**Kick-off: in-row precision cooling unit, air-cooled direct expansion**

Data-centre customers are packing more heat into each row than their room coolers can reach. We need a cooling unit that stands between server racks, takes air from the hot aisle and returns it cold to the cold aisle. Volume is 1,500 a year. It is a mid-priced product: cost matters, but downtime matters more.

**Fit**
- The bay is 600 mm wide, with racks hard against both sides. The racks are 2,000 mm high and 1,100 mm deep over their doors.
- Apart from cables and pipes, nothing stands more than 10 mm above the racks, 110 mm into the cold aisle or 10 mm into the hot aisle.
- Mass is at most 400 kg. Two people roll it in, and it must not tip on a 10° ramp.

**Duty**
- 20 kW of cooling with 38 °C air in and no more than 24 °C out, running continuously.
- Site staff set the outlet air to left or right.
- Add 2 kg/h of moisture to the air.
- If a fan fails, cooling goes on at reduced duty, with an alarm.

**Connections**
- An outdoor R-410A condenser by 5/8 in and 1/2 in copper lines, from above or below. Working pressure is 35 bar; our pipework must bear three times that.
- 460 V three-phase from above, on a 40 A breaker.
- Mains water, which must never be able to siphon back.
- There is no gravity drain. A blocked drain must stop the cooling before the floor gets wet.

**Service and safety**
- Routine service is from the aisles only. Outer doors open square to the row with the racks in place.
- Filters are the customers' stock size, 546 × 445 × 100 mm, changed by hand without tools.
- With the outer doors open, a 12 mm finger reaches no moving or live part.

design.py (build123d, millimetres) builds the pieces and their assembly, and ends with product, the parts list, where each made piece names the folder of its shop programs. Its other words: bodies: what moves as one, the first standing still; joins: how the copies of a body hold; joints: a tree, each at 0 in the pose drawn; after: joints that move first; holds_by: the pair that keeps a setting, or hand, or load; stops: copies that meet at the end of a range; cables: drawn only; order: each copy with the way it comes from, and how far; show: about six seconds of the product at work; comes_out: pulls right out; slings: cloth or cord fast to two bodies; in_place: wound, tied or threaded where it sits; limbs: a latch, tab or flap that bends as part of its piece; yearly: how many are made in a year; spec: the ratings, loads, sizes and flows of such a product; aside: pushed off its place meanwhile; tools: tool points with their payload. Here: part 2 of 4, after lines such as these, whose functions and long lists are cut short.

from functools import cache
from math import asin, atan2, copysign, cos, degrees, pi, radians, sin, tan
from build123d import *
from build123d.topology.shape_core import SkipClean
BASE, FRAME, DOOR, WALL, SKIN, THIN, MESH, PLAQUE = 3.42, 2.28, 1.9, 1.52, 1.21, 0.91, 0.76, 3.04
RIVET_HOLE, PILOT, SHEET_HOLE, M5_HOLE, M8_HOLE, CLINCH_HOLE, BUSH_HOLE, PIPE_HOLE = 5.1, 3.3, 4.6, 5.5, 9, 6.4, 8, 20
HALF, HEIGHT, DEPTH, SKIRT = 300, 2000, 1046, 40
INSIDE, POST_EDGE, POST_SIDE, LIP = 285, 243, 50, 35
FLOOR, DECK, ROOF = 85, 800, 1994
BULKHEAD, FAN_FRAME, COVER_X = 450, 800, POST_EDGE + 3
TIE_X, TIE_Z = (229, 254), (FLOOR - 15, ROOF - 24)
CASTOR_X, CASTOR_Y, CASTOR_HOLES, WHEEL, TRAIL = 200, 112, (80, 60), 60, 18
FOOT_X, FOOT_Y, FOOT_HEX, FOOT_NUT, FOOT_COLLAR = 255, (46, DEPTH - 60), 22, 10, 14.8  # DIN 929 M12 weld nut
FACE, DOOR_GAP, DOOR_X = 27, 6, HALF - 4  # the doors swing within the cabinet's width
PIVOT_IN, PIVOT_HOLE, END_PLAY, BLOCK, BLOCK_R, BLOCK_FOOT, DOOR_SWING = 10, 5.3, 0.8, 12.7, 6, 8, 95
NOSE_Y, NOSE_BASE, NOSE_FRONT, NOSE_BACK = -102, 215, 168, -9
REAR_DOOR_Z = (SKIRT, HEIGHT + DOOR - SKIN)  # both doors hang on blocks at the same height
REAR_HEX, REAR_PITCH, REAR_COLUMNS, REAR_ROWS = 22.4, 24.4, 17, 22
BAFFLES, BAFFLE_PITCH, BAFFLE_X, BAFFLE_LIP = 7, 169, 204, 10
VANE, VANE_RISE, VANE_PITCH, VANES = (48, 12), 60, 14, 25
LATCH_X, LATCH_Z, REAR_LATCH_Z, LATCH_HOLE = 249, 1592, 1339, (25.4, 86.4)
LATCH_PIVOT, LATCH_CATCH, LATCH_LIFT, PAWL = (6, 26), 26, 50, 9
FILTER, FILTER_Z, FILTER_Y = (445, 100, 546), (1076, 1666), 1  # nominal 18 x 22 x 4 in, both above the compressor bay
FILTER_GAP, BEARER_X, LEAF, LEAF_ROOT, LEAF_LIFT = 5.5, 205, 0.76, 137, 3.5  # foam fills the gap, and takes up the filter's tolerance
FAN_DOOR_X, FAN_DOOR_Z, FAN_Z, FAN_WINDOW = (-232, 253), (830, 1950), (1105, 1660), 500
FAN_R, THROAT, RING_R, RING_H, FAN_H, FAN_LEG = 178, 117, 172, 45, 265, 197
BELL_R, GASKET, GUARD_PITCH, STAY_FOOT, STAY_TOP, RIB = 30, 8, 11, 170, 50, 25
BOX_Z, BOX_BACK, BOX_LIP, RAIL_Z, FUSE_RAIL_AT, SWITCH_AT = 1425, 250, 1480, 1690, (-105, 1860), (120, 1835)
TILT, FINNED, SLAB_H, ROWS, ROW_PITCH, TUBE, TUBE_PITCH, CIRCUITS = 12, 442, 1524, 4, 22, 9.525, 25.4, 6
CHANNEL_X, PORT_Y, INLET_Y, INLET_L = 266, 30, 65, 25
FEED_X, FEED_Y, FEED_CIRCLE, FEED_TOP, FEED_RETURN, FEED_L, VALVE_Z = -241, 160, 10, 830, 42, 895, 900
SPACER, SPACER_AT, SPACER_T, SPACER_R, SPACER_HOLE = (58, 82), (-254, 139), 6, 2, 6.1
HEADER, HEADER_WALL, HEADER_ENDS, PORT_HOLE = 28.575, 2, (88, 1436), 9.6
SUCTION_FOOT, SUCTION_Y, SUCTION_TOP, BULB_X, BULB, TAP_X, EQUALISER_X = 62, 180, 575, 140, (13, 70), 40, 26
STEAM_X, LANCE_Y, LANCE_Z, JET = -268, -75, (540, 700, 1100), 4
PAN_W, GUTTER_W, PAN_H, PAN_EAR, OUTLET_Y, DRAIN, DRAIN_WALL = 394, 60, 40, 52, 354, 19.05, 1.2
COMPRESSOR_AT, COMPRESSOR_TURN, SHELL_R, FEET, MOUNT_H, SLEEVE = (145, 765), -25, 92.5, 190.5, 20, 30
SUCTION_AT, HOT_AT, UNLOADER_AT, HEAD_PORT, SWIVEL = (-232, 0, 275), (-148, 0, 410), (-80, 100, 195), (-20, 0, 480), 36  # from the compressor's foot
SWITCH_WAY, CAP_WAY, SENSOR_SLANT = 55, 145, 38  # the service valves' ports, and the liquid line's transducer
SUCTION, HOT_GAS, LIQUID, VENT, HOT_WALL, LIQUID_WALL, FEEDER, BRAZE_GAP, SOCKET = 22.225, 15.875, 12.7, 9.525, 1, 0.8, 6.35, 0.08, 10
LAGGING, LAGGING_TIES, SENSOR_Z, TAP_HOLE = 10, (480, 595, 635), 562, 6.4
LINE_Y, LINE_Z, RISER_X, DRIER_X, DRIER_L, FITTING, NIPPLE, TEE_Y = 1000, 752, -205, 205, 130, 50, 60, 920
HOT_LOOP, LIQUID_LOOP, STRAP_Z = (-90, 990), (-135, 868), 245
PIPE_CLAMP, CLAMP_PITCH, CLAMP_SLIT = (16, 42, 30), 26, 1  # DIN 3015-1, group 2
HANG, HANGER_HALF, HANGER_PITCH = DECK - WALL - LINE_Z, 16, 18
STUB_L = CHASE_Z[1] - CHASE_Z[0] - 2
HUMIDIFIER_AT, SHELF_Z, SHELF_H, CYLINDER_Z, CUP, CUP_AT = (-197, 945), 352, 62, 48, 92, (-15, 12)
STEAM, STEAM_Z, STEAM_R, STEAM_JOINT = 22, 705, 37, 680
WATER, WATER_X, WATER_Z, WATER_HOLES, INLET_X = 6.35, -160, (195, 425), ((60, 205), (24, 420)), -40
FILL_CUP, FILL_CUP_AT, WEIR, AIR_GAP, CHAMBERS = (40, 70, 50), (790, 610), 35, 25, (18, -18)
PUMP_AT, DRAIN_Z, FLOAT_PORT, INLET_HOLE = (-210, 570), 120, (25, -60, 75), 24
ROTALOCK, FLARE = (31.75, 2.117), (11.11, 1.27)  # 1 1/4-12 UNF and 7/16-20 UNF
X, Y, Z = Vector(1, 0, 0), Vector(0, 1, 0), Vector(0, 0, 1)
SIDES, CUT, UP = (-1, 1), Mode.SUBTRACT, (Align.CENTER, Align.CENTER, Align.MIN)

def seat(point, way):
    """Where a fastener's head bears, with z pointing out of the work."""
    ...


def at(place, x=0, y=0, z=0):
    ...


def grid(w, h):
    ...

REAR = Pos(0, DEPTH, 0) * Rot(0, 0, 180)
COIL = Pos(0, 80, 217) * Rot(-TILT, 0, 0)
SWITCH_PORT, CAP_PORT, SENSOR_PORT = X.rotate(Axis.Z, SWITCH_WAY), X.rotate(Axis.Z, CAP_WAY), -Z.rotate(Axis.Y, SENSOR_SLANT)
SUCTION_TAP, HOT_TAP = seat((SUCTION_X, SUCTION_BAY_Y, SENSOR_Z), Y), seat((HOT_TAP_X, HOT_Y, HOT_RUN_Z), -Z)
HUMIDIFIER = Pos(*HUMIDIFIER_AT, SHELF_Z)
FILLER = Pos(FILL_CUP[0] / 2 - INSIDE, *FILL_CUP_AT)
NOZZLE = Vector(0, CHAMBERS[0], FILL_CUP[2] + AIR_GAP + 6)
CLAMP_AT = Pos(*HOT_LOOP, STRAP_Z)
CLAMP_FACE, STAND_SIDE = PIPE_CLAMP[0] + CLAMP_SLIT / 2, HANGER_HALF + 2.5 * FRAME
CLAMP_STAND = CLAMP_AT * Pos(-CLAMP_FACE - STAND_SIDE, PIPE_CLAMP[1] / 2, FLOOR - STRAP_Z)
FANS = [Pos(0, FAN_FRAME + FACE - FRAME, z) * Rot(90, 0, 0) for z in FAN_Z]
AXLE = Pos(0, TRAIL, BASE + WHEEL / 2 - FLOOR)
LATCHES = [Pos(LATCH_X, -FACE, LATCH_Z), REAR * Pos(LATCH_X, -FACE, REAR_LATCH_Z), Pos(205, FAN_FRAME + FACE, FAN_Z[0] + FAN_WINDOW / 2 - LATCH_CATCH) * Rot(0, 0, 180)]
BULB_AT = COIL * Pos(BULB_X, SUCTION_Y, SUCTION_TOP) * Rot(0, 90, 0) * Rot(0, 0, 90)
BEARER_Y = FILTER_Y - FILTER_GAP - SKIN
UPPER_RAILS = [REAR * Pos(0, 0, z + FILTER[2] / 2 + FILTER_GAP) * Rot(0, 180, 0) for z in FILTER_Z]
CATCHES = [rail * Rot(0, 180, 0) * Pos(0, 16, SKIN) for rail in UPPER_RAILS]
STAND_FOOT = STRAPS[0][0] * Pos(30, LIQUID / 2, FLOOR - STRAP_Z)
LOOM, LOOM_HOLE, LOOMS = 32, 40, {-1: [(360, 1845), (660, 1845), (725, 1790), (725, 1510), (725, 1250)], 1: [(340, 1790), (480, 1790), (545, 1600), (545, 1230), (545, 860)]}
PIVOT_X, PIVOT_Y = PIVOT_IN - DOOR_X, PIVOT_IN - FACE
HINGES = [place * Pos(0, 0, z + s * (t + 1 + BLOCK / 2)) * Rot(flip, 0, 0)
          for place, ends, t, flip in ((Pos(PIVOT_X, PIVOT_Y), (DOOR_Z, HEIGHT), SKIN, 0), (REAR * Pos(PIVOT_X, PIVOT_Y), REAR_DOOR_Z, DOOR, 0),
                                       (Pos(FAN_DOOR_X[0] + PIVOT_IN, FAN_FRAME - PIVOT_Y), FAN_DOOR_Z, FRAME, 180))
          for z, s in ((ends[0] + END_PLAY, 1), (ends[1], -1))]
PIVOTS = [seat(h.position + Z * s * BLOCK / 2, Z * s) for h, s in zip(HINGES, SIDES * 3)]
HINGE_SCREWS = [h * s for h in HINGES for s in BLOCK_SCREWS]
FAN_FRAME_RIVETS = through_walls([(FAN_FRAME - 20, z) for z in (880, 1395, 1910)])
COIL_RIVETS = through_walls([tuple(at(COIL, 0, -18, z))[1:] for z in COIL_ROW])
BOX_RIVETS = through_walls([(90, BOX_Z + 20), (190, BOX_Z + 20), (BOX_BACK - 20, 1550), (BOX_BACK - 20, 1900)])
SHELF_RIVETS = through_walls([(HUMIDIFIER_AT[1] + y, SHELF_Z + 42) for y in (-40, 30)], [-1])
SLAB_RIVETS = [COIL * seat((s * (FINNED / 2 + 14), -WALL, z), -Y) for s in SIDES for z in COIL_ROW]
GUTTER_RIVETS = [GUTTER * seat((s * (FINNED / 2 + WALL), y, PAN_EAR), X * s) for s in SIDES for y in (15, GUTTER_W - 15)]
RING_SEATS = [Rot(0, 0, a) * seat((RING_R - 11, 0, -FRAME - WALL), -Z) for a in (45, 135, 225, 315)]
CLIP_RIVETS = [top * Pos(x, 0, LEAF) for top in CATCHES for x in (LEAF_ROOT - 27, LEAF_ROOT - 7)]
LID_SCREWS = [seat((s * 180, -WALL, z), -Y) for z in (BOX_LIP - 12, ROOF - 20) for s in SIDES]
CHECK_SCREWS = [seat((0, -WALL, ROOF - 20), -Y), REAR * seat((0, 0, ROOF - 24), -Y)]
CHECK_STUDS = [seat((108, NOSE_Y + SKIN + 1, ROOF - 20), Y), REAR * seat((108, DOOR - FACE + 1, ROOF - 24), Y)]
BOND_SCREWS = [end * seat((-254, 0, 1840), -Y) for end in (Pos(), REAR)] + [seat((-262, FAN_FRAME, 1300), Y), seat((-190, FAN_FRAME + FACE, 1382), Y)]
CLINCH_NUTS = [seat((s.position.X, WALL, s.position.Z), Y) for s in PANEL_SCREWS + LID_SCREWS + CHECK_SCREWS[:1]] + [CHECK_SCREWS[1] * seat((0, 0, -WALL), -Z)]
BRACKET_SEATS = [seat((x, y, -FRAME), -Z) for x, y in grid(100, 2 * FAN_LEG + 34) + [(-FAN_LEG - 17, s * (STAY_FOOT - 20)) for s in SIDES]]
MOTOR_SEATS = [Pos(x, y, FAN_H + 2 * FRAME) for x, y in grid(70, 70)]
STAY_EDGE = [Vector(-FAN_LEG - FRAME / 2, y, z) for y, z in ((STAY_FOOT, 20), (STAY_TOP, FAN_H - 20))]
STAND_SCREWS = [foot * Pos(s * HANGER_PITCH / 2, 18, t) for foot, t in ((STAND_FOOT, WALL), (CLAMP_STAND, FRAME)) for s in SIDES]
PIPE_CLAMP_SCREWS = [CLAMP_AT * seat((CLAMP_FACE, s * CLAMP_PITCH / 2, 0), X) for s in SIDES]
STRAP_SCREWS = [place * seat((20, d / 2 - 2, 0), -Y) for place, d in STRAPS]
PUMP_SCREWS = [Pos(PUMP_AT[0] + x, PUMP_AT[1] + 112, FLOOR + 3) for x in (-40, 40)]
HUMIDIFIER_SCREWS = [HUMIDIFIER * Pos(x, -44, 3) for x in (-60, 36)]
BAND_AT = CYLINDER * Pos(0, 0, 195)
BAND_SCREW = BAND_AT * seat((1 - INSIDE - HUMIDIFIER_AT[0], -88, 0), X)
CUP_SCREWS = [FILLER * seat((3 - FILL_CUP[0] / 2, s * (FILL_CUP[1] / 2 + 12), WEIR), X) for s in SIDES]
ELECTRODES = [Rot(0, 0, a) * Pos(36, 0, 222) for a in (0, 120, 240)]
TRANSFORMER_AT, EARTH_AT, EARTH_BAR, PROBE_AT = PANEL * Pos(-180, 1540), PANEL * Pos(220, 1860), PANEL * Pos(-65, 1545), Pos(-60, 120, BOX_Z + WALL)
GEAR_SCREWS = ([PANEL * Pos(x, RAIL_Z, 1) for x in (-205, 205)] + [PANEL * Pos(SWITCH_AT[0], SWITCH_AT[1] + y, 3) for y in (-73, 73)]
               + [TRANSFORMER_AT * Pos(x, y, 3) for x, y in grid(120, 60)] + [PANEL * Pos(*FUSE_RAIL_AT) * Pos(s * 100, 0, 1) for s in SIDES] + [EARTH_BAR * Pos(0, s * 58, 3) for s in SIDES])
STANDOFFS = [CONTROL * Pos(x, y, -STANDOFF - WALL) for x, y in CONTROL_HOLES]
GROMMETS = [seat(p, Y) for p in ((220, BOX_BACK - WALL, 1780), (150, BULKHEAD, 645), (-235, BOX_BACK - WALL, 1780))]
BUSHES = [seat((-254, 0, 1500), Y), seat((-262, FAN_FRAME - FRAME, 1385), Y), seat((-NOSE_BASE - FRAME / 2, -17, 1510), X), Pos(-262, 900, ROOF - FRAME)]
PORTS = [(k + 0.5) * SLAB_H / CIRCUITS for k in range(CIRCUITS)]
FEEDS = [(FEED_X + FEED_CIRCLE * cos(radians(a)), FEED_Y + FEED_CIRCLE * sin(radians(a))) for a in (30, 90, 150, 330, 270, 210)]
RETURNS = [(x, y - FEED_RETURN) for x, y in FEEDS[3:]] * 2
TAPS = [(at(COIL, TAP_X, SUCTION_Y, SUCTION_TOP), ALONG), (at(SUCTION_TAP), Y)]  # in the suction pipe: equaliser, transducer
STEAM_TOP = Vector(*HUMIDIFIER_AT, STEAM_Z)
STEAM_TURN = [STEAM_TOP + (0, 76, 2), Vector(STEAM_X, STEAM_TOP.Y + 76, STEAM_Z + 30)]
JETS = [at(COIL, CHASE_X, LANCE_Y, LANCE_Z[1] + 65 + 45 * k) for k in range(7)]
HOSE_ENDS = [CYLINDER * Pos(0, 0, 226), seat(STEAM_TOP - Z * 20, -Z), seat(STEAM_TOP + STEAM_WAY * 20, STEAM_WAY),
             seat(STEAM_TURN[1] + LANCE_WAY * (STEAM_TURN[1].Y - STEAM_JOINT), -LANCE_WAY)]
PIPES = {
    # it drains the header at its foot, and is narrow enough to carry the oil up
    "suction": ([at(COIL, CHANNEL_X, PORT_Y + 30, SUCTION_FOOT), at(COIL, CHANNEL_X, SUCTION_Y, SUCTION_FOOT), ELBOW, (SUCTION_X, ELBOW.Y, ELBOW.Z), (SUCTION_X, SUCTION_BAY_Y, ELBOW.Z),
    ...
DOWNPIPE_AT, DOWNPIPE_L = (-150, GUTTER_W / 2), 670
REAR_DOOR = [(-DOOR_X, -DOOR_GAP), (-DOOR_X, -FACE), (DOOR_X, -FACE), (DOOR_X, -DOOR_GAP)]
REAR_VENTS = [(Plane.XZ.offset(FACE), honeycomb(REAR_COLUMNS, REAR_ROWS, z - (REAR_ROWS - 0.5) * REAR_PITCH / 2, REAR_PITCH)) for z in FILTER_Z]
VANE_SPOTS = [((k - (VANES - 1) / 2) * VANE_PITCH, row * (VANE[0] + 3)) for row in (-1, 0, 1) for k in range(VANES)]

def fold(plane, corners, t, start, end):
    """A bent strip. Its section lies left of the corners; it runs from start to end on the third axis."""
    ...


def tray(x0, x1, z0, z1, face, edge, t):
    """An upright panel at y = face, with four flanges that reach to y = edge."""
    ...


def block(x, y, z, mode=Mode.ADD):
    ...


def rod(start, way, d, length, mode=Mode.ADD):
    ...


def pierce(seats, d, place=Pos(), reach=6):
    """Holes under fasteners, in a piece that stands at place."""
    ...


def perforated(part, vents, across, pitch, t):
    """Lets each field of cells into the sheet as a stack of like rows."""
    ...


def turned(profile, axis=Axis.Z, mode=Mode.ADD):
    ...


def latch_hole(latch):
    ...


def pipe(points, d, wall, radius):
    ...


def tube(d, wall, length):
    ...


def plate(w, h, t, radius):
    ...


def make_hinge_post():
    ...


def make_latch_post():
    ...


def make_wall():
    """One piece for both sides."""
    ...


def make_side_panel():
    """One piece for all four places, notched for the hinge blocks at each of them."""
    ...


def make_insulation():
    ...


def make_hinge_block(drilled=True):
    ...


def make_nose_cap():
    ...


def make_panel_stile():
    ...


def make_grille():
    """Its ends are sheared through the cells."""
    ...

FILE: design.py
def make_baffle(vanes=VANE_SPOTS):
    half = BAFFLE_PITCH / 2 - 1
    with BuildPart() as part:
        fold(Plane.YZ, [(half, THIN - BAFFLE_LIP), (half, THIN), (-half, THIN), (-half, THIN - BAFFLE_LIP)], THIN, -185, 185)
        block((-NOSE_BASE, NOSE_BASE), (3 - half, half - 3), (0, THIN))
        pierce([Pos(s * BAFFLE_X) for s in SIDES], M5_HOLE)
        if vanes:
            roots = [Pos(x - VANE[1] / 2, y, THIN / 2) for x, y in vanes]
            with Locations(roots):
                Box(VANE[1], VANE[0], THIN, align=(Align.MIN, Align.CENTER, Align.CENTER), mode=CUT)
            with Locations([r * Rot(0, -VANE_RISE, 0) for r in roots]):
                Box(VANE[1], VANE[0], THIN, align=(Align.MIN, Align.CENTER, Align.CENTER))
    return part.part


# Rear door, drawn like a front door and turned half round
def make_rear_door(vents=REAR_VENTS):
    with BuildPart() as part:
        fold(Plane.XY, [*REAR_DOOR, (DOOR_X - 12, -DOOR_GAP)], DOOR, REAR_DOOR_Z[0] + DOOR, REAR_DOOR_Z[1] - DOOR)
        latch_hole(REAR.inverse() * LATCHES[1])
    return perforated(part.part, vents, REAR_HEX, REAR_PITCH, DOOR)


def make_door_cap():
    """It closes an end of the rear door, and takes its pivot."""
    with BuildPart() as part:
        with BuildSketch() as outline:
            Polygon(*REAR_DOOR, align=None)
            fillet(outline.vertices().sort_by(Axis.Y)[:2], 2 * DOOR)
        extrude(amount=DOOR)
        pierce([Pos(PIVOT_X, PIVOT_Y)], PIVOT_HOLE)
    return part.part


def make_filter_rail():
    """Foam presses the filter against its lip. One end of the upper rail carries the catch."""
    front = FILTER_Y + FILTER[1] + 0.2
    with BuildPart() as part:
        fold(Plane.YZ, [(front, 22), (front, 0), (DOOR - FACE, 0), (DOOR - FACE, -14)], SKIN, -FILTER[0] / 2 - 1, FILTER[0] / 2 + 1)
        pierce(CLIP_RIVETS[:2], RIVET_HOLE, UPPER_RAILS[0])
    return part.part

def filter_bearer(*edge):
    """It holds the filter clear of the door's flange and brush, and closes the gap behind it."""
    half = (FILTER[2] + FILTER_GAP) / 2 - 3
    with BuildPart() as part:
        fold(Plane.XY, [*edge, (-BEARER_X, BEARER_Y), (-BEARER_X, DOOR - FACE), (20 - BEARER_X, DOOR - FACE)], SKIN, -half, half)
    return part.part


def make_filter_bearer():
    return filter_bearer((-FILTER[0] / 2, BEARER_Y))


def make_filter_stop():
    return filter_bearer((-FILTER[0] / 2 - SKIN - 2, 30), (-FILTER[0] / 2 - SKIN - 2, BEARER_Y))


# Fan wall
def make_fan_frame():
    with BuildPart() as part:
        fold(Plane.XY, [(INSIDE, FAN_FRAME - LIP), (INSIDE, FAN_FRAME), (-INSIDE, FAN_FRAME), (-INSIDE, FAN_FRAME - LIP)], FRAME, DECK + 6, ROOF - LIP - 5)
        fold(Plane.YZ, [(FAN_FRAME - LIP, DECK), (FAN_FRAME, DECK), (FAN_FRAME, ROOF - WALL), (FAN_FRAME - LIP, ROOF - WALL)], FRAME, 6 - INSIDE, INSIDE - 6)
        for z in FAN_Z:
            block((-212, 240), (FAN_FRAME - FRAME, FAN_FRAME), (z - FAN_WINDOW / 2, z + FAN_WINDOW / 2), CUT)
        pierce(FAN_FRAME_RIVETS, RIVET_HOLE)
        pierce(BUSHES, BUSH_HOLE)
        pierce(HINGE_SCREWS[8:], M5_HOLE)
        pierce(BOND_SCREWS, 5)
    return part.part


def make_fan_door():
    with BuildPart() as part:
        tray(*FAN_DOOR_X, *FAN_DOOR_Z, FAN_FRAME + FACE, FAN_FRAME + 0.7 * GASKET, FRAME)
        pierce(PIVOTS[4:], PIVOT_HOLE)
        pierce(BOND_SCREWS, 5)
        pierce(FANS, 2 * (THROAT + BELL_R))
        pierce([fan * s for fan in FANS for s in BRACKET_SEATS + RING_SEATS], M5_HOLE)
        latch_hole(LATCHES[2])
    return part.part


def motor_seat():
    rod((0, 0, FAN_H), Z, 50, 2 * FRAME, CUT)
    pierce(MOTOR_SEATS + BRACKET_SEATS, M5_HOLE)


def make_fan_bracket():
    """A bridge over the wheel, with windows in its legs; its flanges keep it from ringing at the fan's speeds."""
    side, top = 70 + 2.5 * FRAME, FAN_H + FRAME
    with BuildPart() as part:
        fold(Plane.YZ, [(-FAN_LEG - 28, 0), (-FAN_LEG, 0), (-FAN_LEG, FAN_H), (FAN_LEG, FAN_H), (FAN_LEG, 0), (FAN_LEG + 28, 0)], FRAME, -70, 70)
        block((-45, 45), (-2 * FAN_LEG, 2 * FAN_LEG), (40, FAN_H - 40), CUT)
        fold(Plane.XZ, [(side, top - RIB), (side, top), (-side, top), (-side, top - RIB)], FRAME, 8 - FAN_LEG, FAN_LEG - 8)
        motor_seat()
    return part.part


def make_fan_stay():
    """An A-frame beside the wheel, with a flanged arm. It carries the motor's weight, so that the wheel stays clear of its inlet ring."""
    side, top = STAY_TOP + 2.5 * FRAME, FAN_H + FRAME
    outline, window = [(STAY_FOOT, 0), *[(p.Y, p.Z) for p in STAY_EDGE], (STAY_TOP, top + RIB)], [(STAY_FOOT - 45, 40), (STAY_TOP - 24, FAN_H - 40)]
    with BuildPart() as part:
        fold(Plane.XZ, [(-FAN_LEG - 28, 0), (-FAN_LEG, 0), (-FAN_LEG, top), (50, top)], FRAME, -STAY_FOOT, STAY_FOOT)
        with BuildSketch(Plane.YZ):
            for half, mode in ((outline, Mode.ADD), (window, CUT)):
                Polygon(*half, *[(-y, z) for y, z in half[::-1]], align=None, mode=mode)
        extrude(amount=2 * FAN_LEG, both=True, mode=Mode.INTERSECT)
        fold(Plane.YZ, [(-side, top + RIB), (-side, top), (side, top), (side, top + RIB)], FRAME, 12 - FAN_LEG, 50)
        motor_seat()
    return part.part


# Electric box
def make_electric_box():
    with BuildPart() as part:
        fold(Plane.YZ, [(0, BOX_LIP), (0, BOX_Z), (100, BOX_Z)], WALL, 3 - POST_EDGE, POST_EDGE - 3)
        fold(Plane.YZ, [(6, BOX_Z), (BOX_BACK, BOX_Z), (BOX_BACK, ROOF - WALL)], WALL, 4 - INSIDE, INSIDE - 4)
        fold(Plane.XZ, [(-INSIDE, BOX_Z + LIP), (-INSIDE, BOX_Z), (INSIDE, BOX_Z), (INSIDE, BOX_Z + LIP)], WALL, POST_SIDE + 5, BOX_BACK - 6)
        fold(Plane.XY, [(INSIDE, BOX_BACK - LIP), (INSIDE, BOX_BACK), (-INSIDE, BOX_BACK), (-INSIDE, BOX_BACK - LIP)], WALL, BOX_Z + LIP + 5, ROOF - LIP - 5)
        pierce(BOX_RIVETS, RIVET_HOLE)
        pierce(CLINCH_NUTS, CLINCH_HOLE)
        pierce(GEAR_SCREWS, PILOT)
        pierce(STANDOFFS, 4.2)
        pierce([EARTH_AT], 6)
        pierce([PROBE_AT], 10)
        pierce(GROMMETS, LOOM_HOLE)
    return part.part


def make_box_lid():
    """It laps over the posts. Its slot passes the disconnect's handle only in the off position."""
    with BuildPart() as part:
        block((-POST_EDGE - 3, POST_EDGE + 3), (-WALL, 0), (BOX_Z + 31, ROOF - 6))
        block((POST_EDGE, INSIDE), (-WALL, 0), (LATCH_Z - 8, LATCH_Z + LATCH_CATCH + 2), CUT)
        for s in SIDES:
            block((s * (TIE_X[0] - 12), s * INSIDE), (-WALL, 0), (ROOF - LIP, ROOF), CUT)
        with BuildSketch(Plane.XZ):
            with Locations(SWITCH_AT):
                SlotOverall(74, 16)
        extrude(amount=WALL, mode=CUT)
        pierce(LID_SCREWS + CHECK_SCREWS, M5_HOLE)
    return part.part


# Coil casing, pans and pipework
def make_coil_flange():
    """It carries the slab and closes the gap to the wall."""
    with BuildPart() as part:
        fold(Plane.XY, [(INSIDE, -30), (INSIDE, 0), (FINNED / 2, 0)], WALL, 60 - SLAB_H / 2, SLAB_H / 2 - 60)
        block((FINNED / 2, INSIDE - 5), (-WALL, 0), (-SLAB_H / 2, SLAB_H / 2))
        pierce(SLAB_RIVETS + COIL_RIVETS, RIVET_HOLE, COIL * Pos(0, 0, SLAB_H / 2))
    return part.part


def make_notched_flange():
    """The steam lance passes it."""
    z = SLAB_H / 2 - LANCE_Z[0] - 11
    with BuildPart() as part:
        add(make_coil_flange())
        block((-STEAM_X - 13, INSIDE), (-30, 0), (z - 17, z + 17), CUT)
    return part.part


def make_feeder_spacer():
    """It clips over the feeders, holds them apart and damps them."""
    with BuildPart() as part:
        with Locations(SPACER_AT):
            add(plate(*SPACER, SPACER_T, SPACER_R))
        pierce([Pos(x, y) for x, y in FEEDS + RETURNS[:3]], SPACER_HOLE, reach=SPACER_T)
    return part.part


def trough(width, half, outlet):
    with BuildPart() as part:
        fold(Plane.YZ, [(0, PAN_H), (0, 0), (width, 0), (width, PAN_H)], WALL, WALL - half, half - WALL)
        pierce([Pos(*outlet)], DRAIN + 0.2)
    return part.part


def trough_end(width):
    """Its rivets stand above the rim."""
    with BuildPart() as part:
        block((-WALL, 0), (0, width), (0, PAN_EAR + 10))
        pierce([seat((0, y, PAN_EAR), X) for y in (15, width - 15)], RIVET_HOLE)
    return part.part


def make_pan():
    return trough(PAN_W, INSIDE, (PUMP_AT[0], OUTLET_Y))


def make_pan_end():
    return trough_end(PAN_W)


def make_gutter():
    return trough(GUTTER_W, FINNED / 2, DOWNPIPE_AT)


def make_gutter_end():
    return trough_end(GUTTER_W)


def make_downpipe():
    return tube(DRAIN, DRAIN_WALL, DOWNPIPE_L)


def make_header():
    with BuildPart() as part:
        with Locations((0, 0, HEADER_ENDS[0])):
            add(tube(HEADER, HEADER_WALL, HEADER_ENDS[1] - HEADER_ENDS[0]))
        for z in PORTS:
            rod((0, 0, z), -X, PORT_HOLE, HEADER, CUT)
    return part.part


def make_nipple():
    return tube(LIQUID, LIQUID_WALL, NIPPLE)


def make_pipe(name):
    return pipe(*PIPES[name])


def make_suction_pipe():
    with BuildPart() as part:
        add(make_pipe("suction"))
        for point, way in TAPS:
            rod(point, way, TAP_HOLE, SUCTION, CUT)
    return part.part


def make_hot_gas_pipe():
    with BuildPart() as part:
        add(make_pipe("hot gas"))
        rod(at(HOT_TAP), -Z, TAP_HOLE, HOT_GAS, CUT)
    return part.part


def make_steam_lance():
    with BuildPart() as part:
        add(make_pipe("steam"))
        for point in JETS:
            rod(point, X, JET, SUCTION, CUT)
    return part.part


def make_hot_gas_stub():
    """The stubs end under the hatch, capped over a holding charge; the lines to the condenser come down through the roof."""
    return tube(HOT_GAS, HOT_WALL, STUB_L)


def make_liquid_stub():
    return tube(LIQUID, LIQUID_WALL, STUB_L)


def pipe_bracket(height, hole, foot_hole):
    fold(Plane.YZ, [(0, height), (0, 0), (30, 0)], WALL, -HANGER_HALF, HANGER_HALF)
    pierce([seat(hole, Y)], PILOT)
    pierce([Pos(s * HANGER_PITCH / 2, 18) for s in SIDES], foot_hole)


def make_pipe_stand():
    height, side = STRAP_Z - FLOOR + 14, HANGER_HALF + 2.5 * WALL
    with BuildPart() as part:
        fold(Plane.XY, [(-side, 16), (-side, 0), (side, 0), (side, 16)], WALL, 2.5 * WALL, height)
        pipe_bracket(height, at(STAND_FOOT.inverse() * STRAP_SCREWS[0]), M5_HOLE)
    return part.part


def make_clamp_stand():
    """The hot gas loop's clamp is screwed to the tab at its top."""
    z, half = STRAP_Z - FLOOR, PIPE_CLAMP[2] / 2
    with BuildPart() as part:
        fold(Plane.YZ, [(0, z + half), (0, 0), (28, 0)], FRAME, -HANGER_HALF, HANGER_HALF)
        fold(Plane.XY, [(STAND_SIDE, -PIPE_CLAMP[1]), (STAND_SIDE, FRAME), (0, FRAME)], FRAME, z - half, z + half)
        pierce(STAND_SCREWS, M5_HOLE, CLAMP_STAND)
        pierce(PIPE_CLAMP_SCREWS, 5, CLAMP_STAND, reach=40)
    return part.part


def make_pipe_hanger():
    with BuildPart() as part:
        pipe_bracket(HANG + 31.5, (0, 0, HANG + 20), RIVET_HOLE)
    return part.part


def make_shelf():
    """A deep tray on the wall, in which the humidifier's base stands."""
    wall, inner, front, rear, relief = -INSIDE - HUMIDIFIER_AT[0], 58, -60, 82, 2.5 * FRAME
    with BuildPart() as part:
        fold(Plane.XZ, [(wall, SHELF_H), (wall, -FRAME), (0, -FRAME)], FRAME, front, 45)
        fold(Plane.XZ, [(0, -FRAME), (inner, -FRAME), (inner, SHELF_H)], FRAME, front, rear - relief)
        fold(Plane.YZ, [(front, -FRAME), (rear, -FRAME), (rear, SHELF_H)], FRAME, wall + relief, inner - relief)
        pierce([Pos(*CUP_AT)], CUP + 2)
        pierce(SHELF_RIVETS, RIVET_HOLE, HUMIDIFIER)
        pierce(HUMIDIFIER_SCREWS, 5, HUMIDIFIER)
    return part.part


# Bought parts
def fastener(d, length, head, height):
    with BuildPart() as part:
        Cylinder(head / 2, height, align=UP)
        fillet(part.edges().sort_by(Axis.Z)[-1], height / 2)
        rod((0, 0, 0), -Z, d, length)
    return part.part


def make_tapping_screw(d, length):
    with BuildPart() as part:
        turned([(0, -length), (0.1 * d, -length), (d / 2, 0.8 * d - length), (d / 2, 0), (0.95 * d, 0), (0.95 * d, 0.45 * d), (0.6 * d, 0.83 * d), (0, 0.83 * d)])
    return part.part


def hexagon(across, height, bore=0):
    with BuildPart() as part:
        with BuildSketch():
            RegularPolygon(across / 2, 6, major_radius=False)
            if bore:
                Circle(bore / 2, mode=CUT)
        extrude(amount=height)
    return part.part


def make_bolt(length):
    with BuildPart() as part:
        add(hexagon(13, 5.3))
        rod((0, 0, 0), -Z, 8, length)
    return part.part


def stepped(*steps, bore=0):
    """A round part along z, from (diameter, z from, z to) steps."""
    with BuildPart() as part:
        for d, z0, z1 in steps:
            rod((0, 0, z0), Z, d, z1 - z0)
        if bore:
            Cylinder(bore / 2, 1000, mode=CUT)
    return part.part


def make_rivet(grip):
    return stepped((9.5, 0, 1.4), (4.8, -grip, 0), (6.5, -grip - 3, -grip))


def make_panel_stud():
    with BuildPart() as part:
        turned([(0, -BASE - 0.6), (3.2, -BASE - 0.6), (3.2, -BASE), (2.7, -BASE), (2.7, SKIN), (2, SKIN), (2, 2.5), (2.45, 2.6), (1.3, 6), (0, 6)])
        block((-0.6, 0.6), (-3, 3), (SKIN, 6), CUT)
    return part.part


def make_castor_plate():
    with BuildPart() as part:
        with Locations((0, 0, -3)):
            add(plate(105, 80, 3, 8))
        rod((0, 0, -3), -Z, 62, 6)
        pierce([Pos(x, y) for x, y in grid(*CASTOR_HOLES)], M8_HOLE)
    return part.part


def make_castor_fork():
    axle = AXLE.position.Z
    with BuildPart() as part:
        rod((0, 0, -9), -Z, 62, 8)
        with BuildSketch(Plane.YZ):
            Polygon((-22, -17), (TRAIL - 10, axle - 10), (TRAIL + 10, axle - 10), (28, -17), align=None)
        extrude(amount=22, both=True)
        block((-18, 18), (-50, 50), (-100, -17), CUT)
        rod(at(AXLE, -22), X, 10, 44)
    return part.part


def make_foot():
    with BuildPart() as part:
        with Locations((0, 0, -FLOOR)):
            add(stepped((35, 0, 12), (12, 12, 172)))
            add(hexagon(17, FOOT_HEX))
    return part.part


def make_foot_nut():
    with BuildPart() as part:
        add(hexagon(19, FOOT_NUT, 12))
        add(stepped((FOOT_COLLAR - 0.1, -1.4, 0), bore=13))
    return part.part


def make_door_check(k, way, radius):
    """A cord with two eyes. It lies in a loop while its door is shut, and is taut before the door reaches the hinge blocks."""
    eyes, pivot = (CHECK_SCREWS[k], CHECK_STUDS[k]), HINGES[2 * k].position
    a, b = (at(eye, z=2) for eye in eyes)
    taut = (pivot + (b - pivot).rotate(Axis.Z, -DOOR_SWING) - a).length
    reach = (taut + (a + b).dot(way) - (b - a).cross(way).length + (4 - pi) * radius) / 2
    with BuildPart() as part:
        with BuildLine() as path:
            FilletPolyline(a + way * 6, *[p + way * (reach - p.dot(way)) for p in (a, b)], b + way * 6, radius=radius)
        with BuildSketch(Plane(a + way * 6, z_dir=way)):
            Circle(1.5)
        sweep(path=path.wire())
        for eye in eyes:
            with BuildSketch(Plane(eye.position + way * 4, way, Plane(eye).z_dir)):
                SlotOverall(18, 10)
            extrude(amount=1)
        pierce(eyes, PIVOT_HOLE, reach=1)
    return part.part


def make_brush():
    with BuildPart() as part:
        block((9 - DOOR_X, DOOR_X - 13), (DOOR - FACE, -THIN), (SKIRT + 18, HEIGHT - 16))
        block((-265, 265), (-THIN, 0), (SKIRT + 18, HEIGHT - 16))
        block((11 - DOOR_X, DOOR_X - 15), (-FACE, 0), (SKIRT + 20, HEIGHT - 18), CUT)
    return part.part


def make_cable_clip():
    with BuildPart() as part:
        block((-18, 8), (-7.5, 7.5), (-5, 5))
        block((0, 8), (-FRAME / 2, FRAME / 2), (-5, 5), CUT)
        pierce([Pos(-9)], 12)
    return part.part

def make_cable_clamp():
    with BuildPart() as part:
        with BuildSketch():
            Polygon((0, 0), (WALL, 0), (WALL, LOOM / 2 + 17), (0, LOOM / 2 + 17), align=None)
            with Locations((LOOM / 2 + WALL, 0)):
                Circle(LOOM / 2 + WALL - 0.1)
                Circle(LOOM / 2, mode=CUT)
        extrude(amount=7, both=True)
        pierce([seat((0, LOOM / 2 + 10, 0), X)], RIVET_HOLE, reach=WALL)
    return part.part


def make_gland():
    with BuildPart() as part:
        add(hexagon(36, 6, 18))
        add(stepped((32, -11, 0), (35, 6, 30), bore=18))
    return part.part


def make_latch_housing(t):
    with BuildPart() as part:
        with Locations(Rot(90, 0, 0)):
            add(plate(31, 94, 2.5, 2))
        block((-12.5, 12.5), (0, 18), (-43, 43))
        with BuildSketch(Plane.XY):
            Polygon((-13.2, t + 0.1), (13.2, t + 0.1), (12.4, 7), (-12.4, 7), align=None)
        extrude(amount=10, both=True)
        block((-10, 10), (-3, 18), (-17.5, 41.5), CUT)
        block((-9.5, 9.5), (-3, -2.5), (-31, -18.5))
        rod((0, -2.5, -31), -Y, 19, 0.5)
        rod((0, -3, -31), Y, 13, 0.6, CUT)
    return part.part


def make_latch_lever():
    grip = FACE + FRAME
    with BuildPart() as part:
        block((-9.7, 9.7), (-3, 10), (-17, 37))
        block((-PAWL / 2, PAWL / 2), (10, grip + 4), (LATCH_CATCH - 8, LATCH_CATCH - 1))
        with BuildSketch(Plane.YZ):
            with Locations((grip, LATCH_CATCH)):
                Polygon((0, -1), (4, -1), (4, 10), (2.5, 10), (0, 4), align=None)
        extrude(amount=PAWL / 2, both=True)
    return part.part


def make_gasket():
    (x0, x1), (z0, z1) = FAN_DOOR_X, FAN_DOOR_Z
    with BuildPart() as part:
        block((x0 - 12, x1 + 12), (0, GASKET), (z0 - 12, z1 + 12))
        block((x0 + 3, x1 - 3), (0, GASKET), (z0 + 3, z1 - 3), CUT)
    return part.part


def make_filter():
    w, d, h = FILTER
    with BuildPart() as part:
        block((-w / 2, w / 2), (0, d), (-h / 2, h / 2))
        chamfer(part.edges().filter_by(Axis.X), 1.5)
        block((18 - w / 2, w / 2 - 18), (0, d), (18 - h / 2, h / 2 - 18), CUT)
        with Locations([Pos(24 * (k - 8), d / 2) * Rot(0, 0, 6 * (-1) ** k) for k in range(17)]):
            Box(1, d - 6, h - 20)
    return part.part


def make_filter_seal():
    """Up both bearers, and along under the upper rail."""
    (w, _, h), face = FILTER, FILTER_Y - FILTER_GAP
    with BuildPart() as part:
        for s in SIDES:
            block((s * (BEARER_X + 3), s * (w / 2 - 1)), (face, face + GASKET), (-h / 2, h / 2))
        block((1 - w / 2, w / 2 - 1), (face, face + 15), (h / 2 + FILTER_GAP - GASKET, h / 2 + FILTER_GAP))
    return part.part


def make_filter_catch():
    """A leaf spring. The filter lifts it on its way in, and it drops behind the filter when that is home; a finger lifts it to let the filter out."""
    end = FILTER[0] / 2 + 3.5
    with BuildPart() as part:
        fold(Plane.XZ, [(LEAF_ROOT - 37, 0), (end, 0), (end + 4, -12), (end + 14, -4)], LEAF, -10, 10)
        pierce(CLIP_RIVETS[:2], RIVET_HOLE, CATCHES[0])
    return part.part


def make_inlet_ring():
    with BuildPart() as part:
        with BuildSketch(Plane.XZ):
            with BuildLine():
                FilletPolyline((RING_R, WALL / 2), (THROAT + WALL / 2, WALL / 2), (THROAT + WALL / 2, RING_H), radius=BELL_R)
            trace(line_width=WALL)
        revolve()
        pierce(RING_SEATS, M5_HOLE)
    return part.part


def make_fan_guard():
    """Wire rings 9 apart, on four arms. Only its feet stand proud of the door, which opens against a post."""
    rim = THROAT + BELL_R
    with BuildPart() as part:
        with BuildSketch(Plane.XZ):
            with Locations([(rim + 2 - GUARD_PITCH * k, 1.2 - FRAME) for k in range(1, 14)]):
                Circle(1)
        revolve()
        with Locations([Pos(0, 0, -FRAME) * Rot(0, 0, a) for a in (45, 135)]):
            Box(2 * rim - 2, 3, WALL, align=UP)
        with BuildSketch(Plane.XY.offset(-FRAME)):
            with PolarLocations(rim + 7, 4, 45):
                SlotOverall(26, 12)
        extrude(amount=-WALL)
        pierce(RING_SEATS, M5_HOLE)
    return part.part


def make_fan_wheel():
    with BuildPart() as part:
        turned([(THROAT + 5, 40), (THROAT + 7, 40), (THROAT + 16, 62), (FAN_R, 75), (FAN_R, 77), (THROAT + 14.5, 63.6)])
        turned([(0, 130), (50, 130), (55, 190), (FAN_R, 190), (FAN_R, 193), (0, 193)])
        with BuildSketch(Plane.XY.offset(76)):
            with BuildLine():
                ThreePointArc((THROAT, 0), (125, 65), (105, 140))
            trace(line_width=2)
        blade = extrude(amount=114, mode=Mode.PRIVATE)
        with PolarLocations(0, 7):
            add(blade)
        rod((0, 0, 193), -Z, 20.1, 40, CUT)
    return part.part


def make_fan_motor():
    with BuildPart() as part:
        add(stepped((20, 153, 195), (130, 195, FAN_H)))
        pierce(MOTOR_SEATS, 5, reach=18)
    return part.part


def make_slab():
    half, depth = FINNED / 2, ROWS * ROW_PITCH
    with BuildPart() as bend:
        with BuildSketch(Plane.XZ):
            SlotOverall(TUBE_PITCH + TUBE + 10, TUBE_PITCH + TUBE)
            SlotOverall(TUBE_PITCH - TUBE + 10, TUBE_PITCH - TUBE, mode=CUT)
            split(bisect_by=Plane.YZ)
        extrude(amount=TUBE / 2, both=True)
    bends = [(s, (r + 0.5) * ROW_PITCH, (2 * k + 0.75 + r % 2 / 2) * TUBE_PITCH) for s in SIDES for r in range(ROWS) for k in range(round(SLAB_H / TUBE_PITCH / 2))]
    with BuildPart() as part:
        for s in SIDES:
            block((s * half, s * (half + WALL)), (0, depth), (0, SLAB_H))
            block((s * half, s * (half + 25)), (0, WALL), (0, SLAB_H))
            block((s * half, s * (half + WALL)), (depth, depth + 65), (770, 820))
        for z in (0, SLAB_H - WALL):
            block((-half, half), (0, depth), (z, z + WALL))
        pierce(SLAB_RIVETS + GUTTER_RIVETS, RIVET_HOLE, COIL, 4)
        for z in PORTS:
            block((CHANNEL_X - 17, CHANNEL_X - 8), (PORT_Y - 11, PORT_Y + 11), (z - 20, z + 20))
        rod((CHANNEL_X, PORT_Y, 0), Z, HEADER + BRAZE_GAP, SLAB_H, CUT)
        inlets = [Vector(x, PORT_Y, z) for (x, _), z in zip(RETURNS, PORTS)]
        for p in inlets:
            rod(p - X * 6, X, TUBE, CHANNEL_X - 3 - p.X)
            rod(p, Y, TUBE - 1, INLET_Y + INLET_L - PORT_Y)
        with GridLocations(12.6, 0, 35, 1):
            Box(0.8, depth, SLAB_H, align=(Align.CENTER, Align.MIN, Align.MIN))
        with Locations([seat(p - X * 5, X) for p in inlets]):
            Cylinder(TUBE / 2 - 0.5, 2 * CHANNEL_X, align=UP, mode=CUT)
        for p in inlets:
            rod(p, Y, FEEDER - 1, depth, CUT)
            rod((p.X, INLET_Y, p.Z), Y, FEEDER + BRAZE_GAP, INLET_L, CUT)
        with Locations([Pos(s * (half + WALL), y, z) * Rot(0, 0, 90 - 90 * s) for s, y, z in bends if s * y > 50 or min(abs(z - p) for p in PORTS) > 26]):
            add(bend.part)
    return part.part


def make_cap(d):
    with BuildPart() as part:
        add(stepped((d + 3, -2, 14)))
        rod((0, 0, 0), Z, d + BRAZE_GAP, 14, CUT)
    return part.part


def make_header_elbow():
    with BuildPart() as part:
        rod((0, 0, -15), Z, HEADER + 3, 15)
        socket(Z, HEADER_ENDS[0] - SUCTION_FOOT, HEADER)
        bores([Y], 30, SUCTION)
        rod((0, 0, -11), Z, HEADER - 4, 40, CUT)
    return part.part


def make_coupling(d):
    with BuildPart() as part:
        bores([Z, -Z], 2, d)
    return part.part


def make_distributor():
    with BuildPart() as part:
        turned([(0, -SOCKET), (15, -SOCKET), (15, 8), (LIQUID / 2, 22), (LIQUID / 2, 45), (4.5, 45), (4.5, 20), (13, 5), (13, 2), (0, 2)])
        for x, y in FEEDS:
            rod((x - FEED_X, y - FEED_Y, 0), -Z, FEEDER + BRAZE_GAP, SOCKET, CUT)
            rod((x - FEED_X, y - FEED_Y, 0), Z, FEEDER - 1.4, 3, CUT)
    return part.part


def socket(way, stop, d):
    """A brazing socket at so much from the origin, without the bore that leads to it."""
    rod((0, 0, 0), way, d + 3, stop + SOCKET)
    rod(way * stop, way, d + BRAZE_GAP, SOCKET, CUT)


def bores(ways, stop, d):
    for way in ways:
        socket(way, stop, d)
    for way in ways:
        rod(way * -3, way, d - 2, stop + 3, CUT)


def make_expansion_valve():
    with BuildPart() as part:
        Box(24, 26, 30)
        add(stepped((16, 15, 26), (36, 26, 36)))
        bores([Y, -Z], 25, LIQUID)
        block((12, EQUALISER_X + 5), (-5, 5), (-5, SOCKET))
        rod((EQUALISER_X, 0, 0), Z, FEEDER + BRAZE_GAP, SOCKET, CUT)
    return part.part


def clip_on(d):
    with BuildSketch() as clip:
        Circle(d / 2 + 0.5)
        Circle(d / 2, mode=CUT)
        split(bisect_by=Plane.ZX)
    extrude(clip.sketch, 8, both=True)


def make_bulb():
    """It lies on the suction pipe, under the insulation."""
    with BuildPart() as part:
        clip_on(SUCTION)
        rod((0, (SUCTION + BULB[0]) / 2, -BULB[1] / 2), Z, *BULB)
    return part.part


def make_thermostat():
    with BuildPart() as part:
        clip_on(HOT_GAS)
        rod((0, HOT_GAS / 2, 0), Y, 12, 3)
        rod((0, HOT_GAS / 2 + 3, 0), Y, 22, 9)
        fillet(part.edges().sort_by(Axis.Y)[-1], 4)
    return part.part


def make_drier():
    with BuildPart() as part:
        rod((0, -50, 0), Y, 64, 100)
        fillet(part.edges().filter_by(GeomType.CIRCLE), 14)
        bores([Y, -Y], DRIER_L / 2, LIQUID)
    return part.part


def fitting(*bosses):
    """A body in the liquid line, with (way, diameter, length) bosses."""
    with BuildPart() as part:
        for way, d, length in bosses:
            rod(way * -10, way, d, length + 10)
        bores([X, -X], FITTING / 2, LIQUID)
    return part.part


def make_sensor_tee():
    with BuildPart() as part:
        rod((0, 0, 0), SENSOR_PORT, 17, 16)
        rod((0, 0, 0), SENSOR_PORT, FLARE[0], 26)
        bores([Y, -Y], FITTING / 2, LIQUID)
    return part.part


def make_compressor():
    with BuildPart() as part:
        with BuildSketch(Plane.XY.rotated((0, 0, -COMPRESSOR_TURN))):
            RectangleRounded(FEET + 46, FEET + 46, 23)
            with PolarLocations(FEET + 25, 4):
                Circle(115, mode=CUT)
            with GridLocations(FEET, FEET, 2, 2):
                Circle(9.5, mode=CUT)
        extrude(amount=4)
        turned([(0, 4), (70, 4), (SHELL_R, 30), (SHELL_R, 60), (SHELL_R + 3, 60), (SHELL_R + 3, 72), (SHELL_R, 72), (SHELL_R, 375), (SHELL_R + 3, 375),
                (SHELL_R + 3, 430), (80, 452), (20, 467), (20, 495), (0, 495)])
        rod((0, 0, 76), Z, 2 * SHELL_R + 4, 13)  # crankcase heater
        block((-45, 45), (60, SHELL_R + 45), (225, 335))
        rod(Vector(UNLOADER_AT) - Y * 28, -Y, FLARE[0], 36)
        rod(Vector(HEAD_PORT) + X * 5, -X, VENT + 3, 5 + SOCKET)
        rod(HEAD_PORT, -X, VENT + BRAZE_GAP, SOCKET, CUT)
        rod((0, 0, 250), Z, 60, 180, CUT)
        for valve in (SUCTION_AT, HOT_AT):
            mouth = Vector(valve) + X * SWIVEL
            rod(mouth, X, ROTALOCK[0], -mouth.X - SHELL_R + 4)
            rod(mouth, X, 20, -mouth.X, CUT)
    return part.part


def nut(start, way, across, height):
    """A hexagon with chamfered corners."""
    r = across / 2
    with BuildPart() as part:
        turned([(0, 0), (0.95 * r, 0), (1.2 * r, 0.15 * r), (1.2 * r, height - 0.15 * r), (0.95 * r, height), (0, height)])
        add(hexagon(across, height), mode=Mode.INTERSECT)
    return seat(start, way) * part.part


def make_service_valve(d, across, ports):
    """A square body with a brazing socket above, a gland and a capped stem below, a swivel nut, and a capped gauge port."""
    nuts = [nut(X * (SWIVEL - 6), X, 36, 20), nut(Z * -24, -Z, 20, 9), nut(CAP_PORT * (across / 2 + 9), CAP_PORT, 12, 8)]
    with BuildPart() as part:
        Box(across, across, 48, rotation=(0, 0, SWITCH_WAY))
        chamfer(part.edges(), 2)
        turned([(0, -33), (8.5, -33), (8.5, -52), (5, -57), (4, -74), (0, -74)])
        rod((0, 0, 0), X, 24, SWIVEL)
        rod((0, 0, 0), CAP_PORT, 9, across / 2 + 23)
        add(nuts)
        for way in ports:
            rod((0, 0, 0), way, FLARE[0], 32)
        bores([Z], 30, d)
        rod((SWIVEL, 0, 0), X, ROTALOCK[0], 14, CUT)
        rod((0, 0, 0), X, d - 2, SWIVEL, CUT)
    return part.part


def make_sensor(across, *outline):
    """A flare nut, and a round body with this (radius, height) outline above it."""
    flare_nut = nut((0, 0, 0), Z, across, 16)
    with BuildPart() as part:
        add(flare_nut)
        turned([(0, 16), *outline, (0, outline[-1][1])])
        rod((0, 0, 0), Z, FLARE[0], 9, CUT)
    return part.part


def make_pressure_switch():
    """The reset button stands on its cap."""
    return make_sensor(14, (5, 16), (5, 24), (13, 27), (13, 36), (14.5, 36), (14.5, 52), (11, 59), (5, 60), (4, 69))


def make_transducer():
    return make_sensor(22, (10.5, 16), (10.5, 36), (9, 36), (9, 39), (11, 39), (10, 62), (6, 63), (5, 70))


def make_unloader():
    """Energised, it lets the gas over the scrolls' piston off into the shell, which is at suction pressure."""
    swivel_nut = nut(Y * -21, -Y, 16, 16)
    with BuildPart() as part:
        Box(24, 42, 20)
        add(swivel_nut)
        rod((0, 0, 10), Z, 12, 40)
        socket(-X, 20, VENT)
        rod(Y * -28, -Y, FLARE[0], 9, CUT)
    return part.part


def make_unloader_coil():
    with BuildPart() as part:
        turned([(6, 10), (27, 10), (27, 42), (30, 42), (30, 58), (0, 58), (0, 50), (6, 50)])
        fillet(part.edges().sort_by(Axis.Z)[-1], 5)
    return part.part


def make_strap(d):
    r = d / 2
    with BuildPart() as part:
        with BuildSketch():
            Circle(r + 2)
            Polygon((0, 0), (r + 2, 0), (r + 2, r - 2), (28, r - 2), (28, r), (0, r), align=None)
            Circle(r, mode=CUT)
            Polygon((-r - 2, 0), (r, 0), (r, r + 3), (-r - 2, r + 3), align=None, mode=CUT)
        extrude(amount=8, both=True)
        pierce([seat((20, r, 0), Y)], SHEET_HOLE)
    return part.part


def make_lagging():
    points, d, _, radius = PIPES["suction"]
    bulb = at(BULB_AT, 0, (d + BULB[0]) / 2)
    with BuildPart() as part:
        add(pipe([points[1] + (points[2] - points[1]) * 0.25, *points[2:-1], points[-1] + Z * 25], d + 2 * LAGGING, LAGGING - 0.1, radius))
        rod(bulb - X * (BULB[1] / 2 + LAGGING), X, BULB[0] + 2 * LAGGING, BULB[1] + 2 * LAGGING)
        rod(at(BULB_AT) - X * BULB[1], X, d + 1.2, 2 * BULB[1], CUT)
        rod(bulb - X * BULB[1] / 2, X, BULB[0] + 0.4, BULB[1], CUT)
        for point, way in TAPS:
            rod(point, way, TAP_HOLE, d + LAGGING, CUT)
    return part.part


def make_patch():
    """Foam tape, wound thick on the hot gas pipe where the cables pass it."""
    with BuildPart() as part:
        for r, x, rise in ((13, 0, 0), (18, 18, 3), (25, 42, 9), (19, 60, 3), (13, 76, 0)):
            with BuildSketch(Plane.YZ.offset(x)):
                with Locations((0, rise)):
                    Circle(r)
        loft(ruled=True)
        rod((0, 0, 0), X, HOT_GAS + 0.1, 80, CUT)
    return part.part


def make_humidifier_base():
    """A drain cup under the tray; above it the cylinder's socket, the fill valve's inlet, and the drain valve's coil with its two tabs."""
    top, inlet = CYLINDER_Z + 35, Vector(INLET_X, 0, WATER_Z[1] - SHELF_Z)
    with BuildPart() as part:
        rod(CUP_AT, -Z, CUP, 42)
        fillet(part.edges().sort_by(Axis.Z)[0], 12)
        block((-72, 48), (-54, 72), (0, 3))
        rod((0, 0, 3), Z, 56, top - 3)
        block((14, 48), (20, 68), (3, SHELF_H - 4))
        for x in (22, 40):
            rod((x, 58, SHELF_H - 4), Z, 7, 22)
        rod(inlet + X * 15, -X, 14, 15 + SOCKET)
        rod(inlet, -X, WATER, SOCKET, CUT)
        rod((0, 0, top), -Z, 30, 25, CUT)
        pierce(HUMIDIFIER_SCREWS, M5_HOLE, HUMIDIFIER)
    return part.part


def make_fill_cup():
    # Water falls from the nozzle through the air gap into the chamber that feeds the cylinder; over the weir it runs to the drain
    d, w, h = FILL_CUP
    with BuildPart() as part:
        Box(d, w, h, align=UP)
        block((-d / 2, 3 - d / 2), (-w / 2 - 20, w / 2 + 20), (0, NOZZLE.Z + 6))
        block((-d / 2, 6), (NOZZLE.Y - 6, NOZZLE.Y + 6), (h + AIR_GAP, NOZZLE.Z + 6))
        block((3 - d / 2, d / 2 - 2), (2 - w / 2, w / 2 - 2), (2, h), CUT)
        block((-d / 2, d / 2), (-1, 1), (0, WEIR))
        for y in CHAMBERS:
            rod((0, y, 0), -Z, 12, 15)
            rod((0, y, 2), -Z, 10, 17, CUT)
        rod(NOZZLE + Z * 2, -Z, 4, 8, CUT)
        rod(NOZZLE, Y, 3, 6, CUT)
        pierce(CUP_SCREWS, SHEET_HOLE, FILLER)
    return part.part


def make_water_union():
    flare_nut = nut((0, 0, -SOCKET), Z, 14, 24)
    with BuildPart() as part:
        add(flare_nut)
        rod((0, 0, 0), -Z, WATER, SOCKET, CUT)
    return part.part


def make_steam_cylinder():
    with BuildPart() as part:
        turned([(12, 12), (15, 12), (15, 35), (30, 35), (72, 55), (72, 66), (76, 66), (76, 76), (72, 76), (72, 205), (50, 222), (STEAM / 2, 222), (STEAM / 2, 250),
                (9, 250), (9, 219), (49, 219), (69, 203), (69, 57), (29, 38), (12, 38)])
        with Locations(ELECTRODES):
            Cylinder(3, 22, align=UP)
        with Locations((0, 0, 76)):
            with PolarLocations(73, 12):
                Box(5, 2, 14, align=UP)
    return part.part


def make_electrode_boot():
    with BuildPart() as part:
        add(stepped((18, 0, 30)))
        fillet(part.edges().sort_by(Axis.Z)[-1], 5)
        rod((0, 0, 0), Z, 5.8, 22, CUT)
    return part.part


def make_cylinder_band():
    wall = -INSIDE - HUMIDIFIER_AT[0]
    with BuildPart() as part:
        with BuildSketch():
            Circle(73)
            Polygon((0, -5), (0, 5), (wall, 5), (wall, -96), (wall + 1, -96), (wall + 1, -5), align=None)
            Circle(72, mode=CUT)
        extrude(amount=7, both=True)
        pierce([BAND_SCREW], SHEET_HOLE, BAND_AT)
    return part.part


def make_steam_elbow():
    return pipe([at(HOSE_ENDS[1], z=22), STEAM_TOP, at(HOSE_ENDS[2], z=18)], STEAM, 1, 19)


def make_long_hose():
    """It runs off to the side, and forward along the wall to the lance."""
    return pipe([at(HOSE_ENDS[2]), *STEAM_TURN, at(HOSE_ENDS[3])], STEAM + 8, 4, STEAM_R)

def make_clamp_half():
    t, w, h = PIPE_CLAMP
    with BuildPart() as part:
        block((CLAMP_SLIT / 2, CLAMP_FACE), (-w / 2, w / 2), (-h / 2, h / 2))
        fillet(part.edges().filter_by(Axis.X), 6)
        Cylinder(HOT_GAS / 2, h, mode=CUT)
        pierce(PIPE_CLAMP_SCREWS, M5_HOLE, CLAMP_AT, reach=t)
    return part.part


def make_pan_switch():
    """It sits on the pan's rim."""
    with BuildPart() as part:
        block((-12, 12), (-34, 1), (-12, 6))
        block((-12, 12), (-WALL, 0), (-12, 0), CUT)
        rod((0, -21, -12), -Z, 6, 8)
        rod((0, -21, -20), -Z, 22, 13)
    return part.part


def make_pump():
    with BuildPart() as part:
        add(plate(120, 200, 75, 15))
        block((-52, 52), (90, 122), (0, 3))
        block((-45, 45), (-20, 85), (75, 160))
        block((-50, 50), (-92, 90), (4, 70), CUT)
        rod((0, -100, DRAIN_Z - FLOOR), Y, INLET_HOLE, 10, CUT)
        pierce([Pos(FLOAT_PORT)], 20)
        pierce(PUMP_SCREWS, M5_HOLE, Pos(*PUMP_AT, FLOOR))
    return part.part


def footed(size, foot, holes):
    """A box on a 3 mm foot plate."""
    with BuildPart() as part:
        Box(*size, align=UP)
        Box(*foot, 3, align=UP)
        pierce([Pos(x, y) for x, y in holes], SHEET_HOLE)
    return part.part


def make_disconnect():
    with BuildPart() as part:
        add(footed((76, 130, 80), (40, 162), [(0, -73), (0, 73)]))
        rod((0, 0, 80), -Z, 10.1, 30, CUT)
    return part.part


def make_switch_handle():
    front = BOX_BACK - WALL
    with BuildPart() as part:
        add(stepped((10, 50, front + 5), (84, front - 5, front - 2)))
        with BuildSketch(Plane.XY.offset(front + 3)):
            SlotOverall(70, 14)
        extrude(amount=24)
    return part.part


def make_rail(half_length):
    """EN 60715 top-hat rail, 35 x 7.5."""
    half = [(13.5, 0), (13.5, 6.5), (17.5, 6.5), (17.5, 7.5), (12.5, 7.5), (12.5, 1)]
    with BuildPart() as part:
        with BuildSketch(Plane.YZ):
            Polygon(*half, *[(-y, z) for y, z in half[::-1]], align=None)
        extrude(amount=half_length, both=True)
        pierce([Pos(s * (half_length - 15)) for s in SIDES], SHEET_HOLE)
    return part.part


def make_module(width):
    half = [(17.5, 7.5), (17.5, 6.5), (16, 6.5), (16, 5.5), (18, 3), (19.5, 3), (19.5, 7.5), (40, 7.5), (40, 50), (22, 50), (22, 75)]
    with BuildPart() as part:
        with BuildSketch(Plane.YZ):
            Polygon(*half, *[(-y, z) for y, z in half[::-1]], align=None)
        extrude(amount=width / 2, both=True)
    return part.part


def make_probe():
    with BuildPart() as part:
        turned([(0, 14), (8, 14), (8, 0), (4.9, 0), (4.9, -WALL), (5.4, -WALL - 0.1), (3, -10), (3, -90), (0, -90)])
        block((-2, 2), (-6, 6), (-9, 0), CUT)
    return part.part


def make_grommet(hole, t, bore):
    """It goes in along z, its small lip first."""
    return stepped((hole + 6, -3, 0), (hole, 0, t), (hole + 2, t, t + 3), bore=bore)


if __name__ == "__main__":
    wall, side_panel, insulation, hinge_post, latch_post = make_wall(), make_side_panel(), make_insulation(), make_hinge_post(), make_latch_post()
    cap, stile, baffle, rail, bearer, stop = make_nose_cap(), make_panel_stile(), make_baffle(), make_filter_rail(), make_filter_bearer(), make_filter_stop()
    ring, bracket, motor, wheel, air_filter = make_inlet_ring(), make_fan_bracket(), make_fan_motor(), make_fan_wheel(), make_filter()
    spacer, pan_end, gutter_end, nipple, grille, door_cap = make_feeder_spacer(), make_pan_end(), make_gutter_end(), make_nipple(), make_grille(), make_door_cap()
    hinge, lever, castor, fork, foot = make_hinge_block(), make_latch_lever(), make_castor_plate(), make_castor_fork(), make_foot()
    stay, hanger, cable_clip, probe, clamp = make_fan_stay(), make_pipe_hanger(), make_cable_clip(), make_probe(), make_cable_clamp()
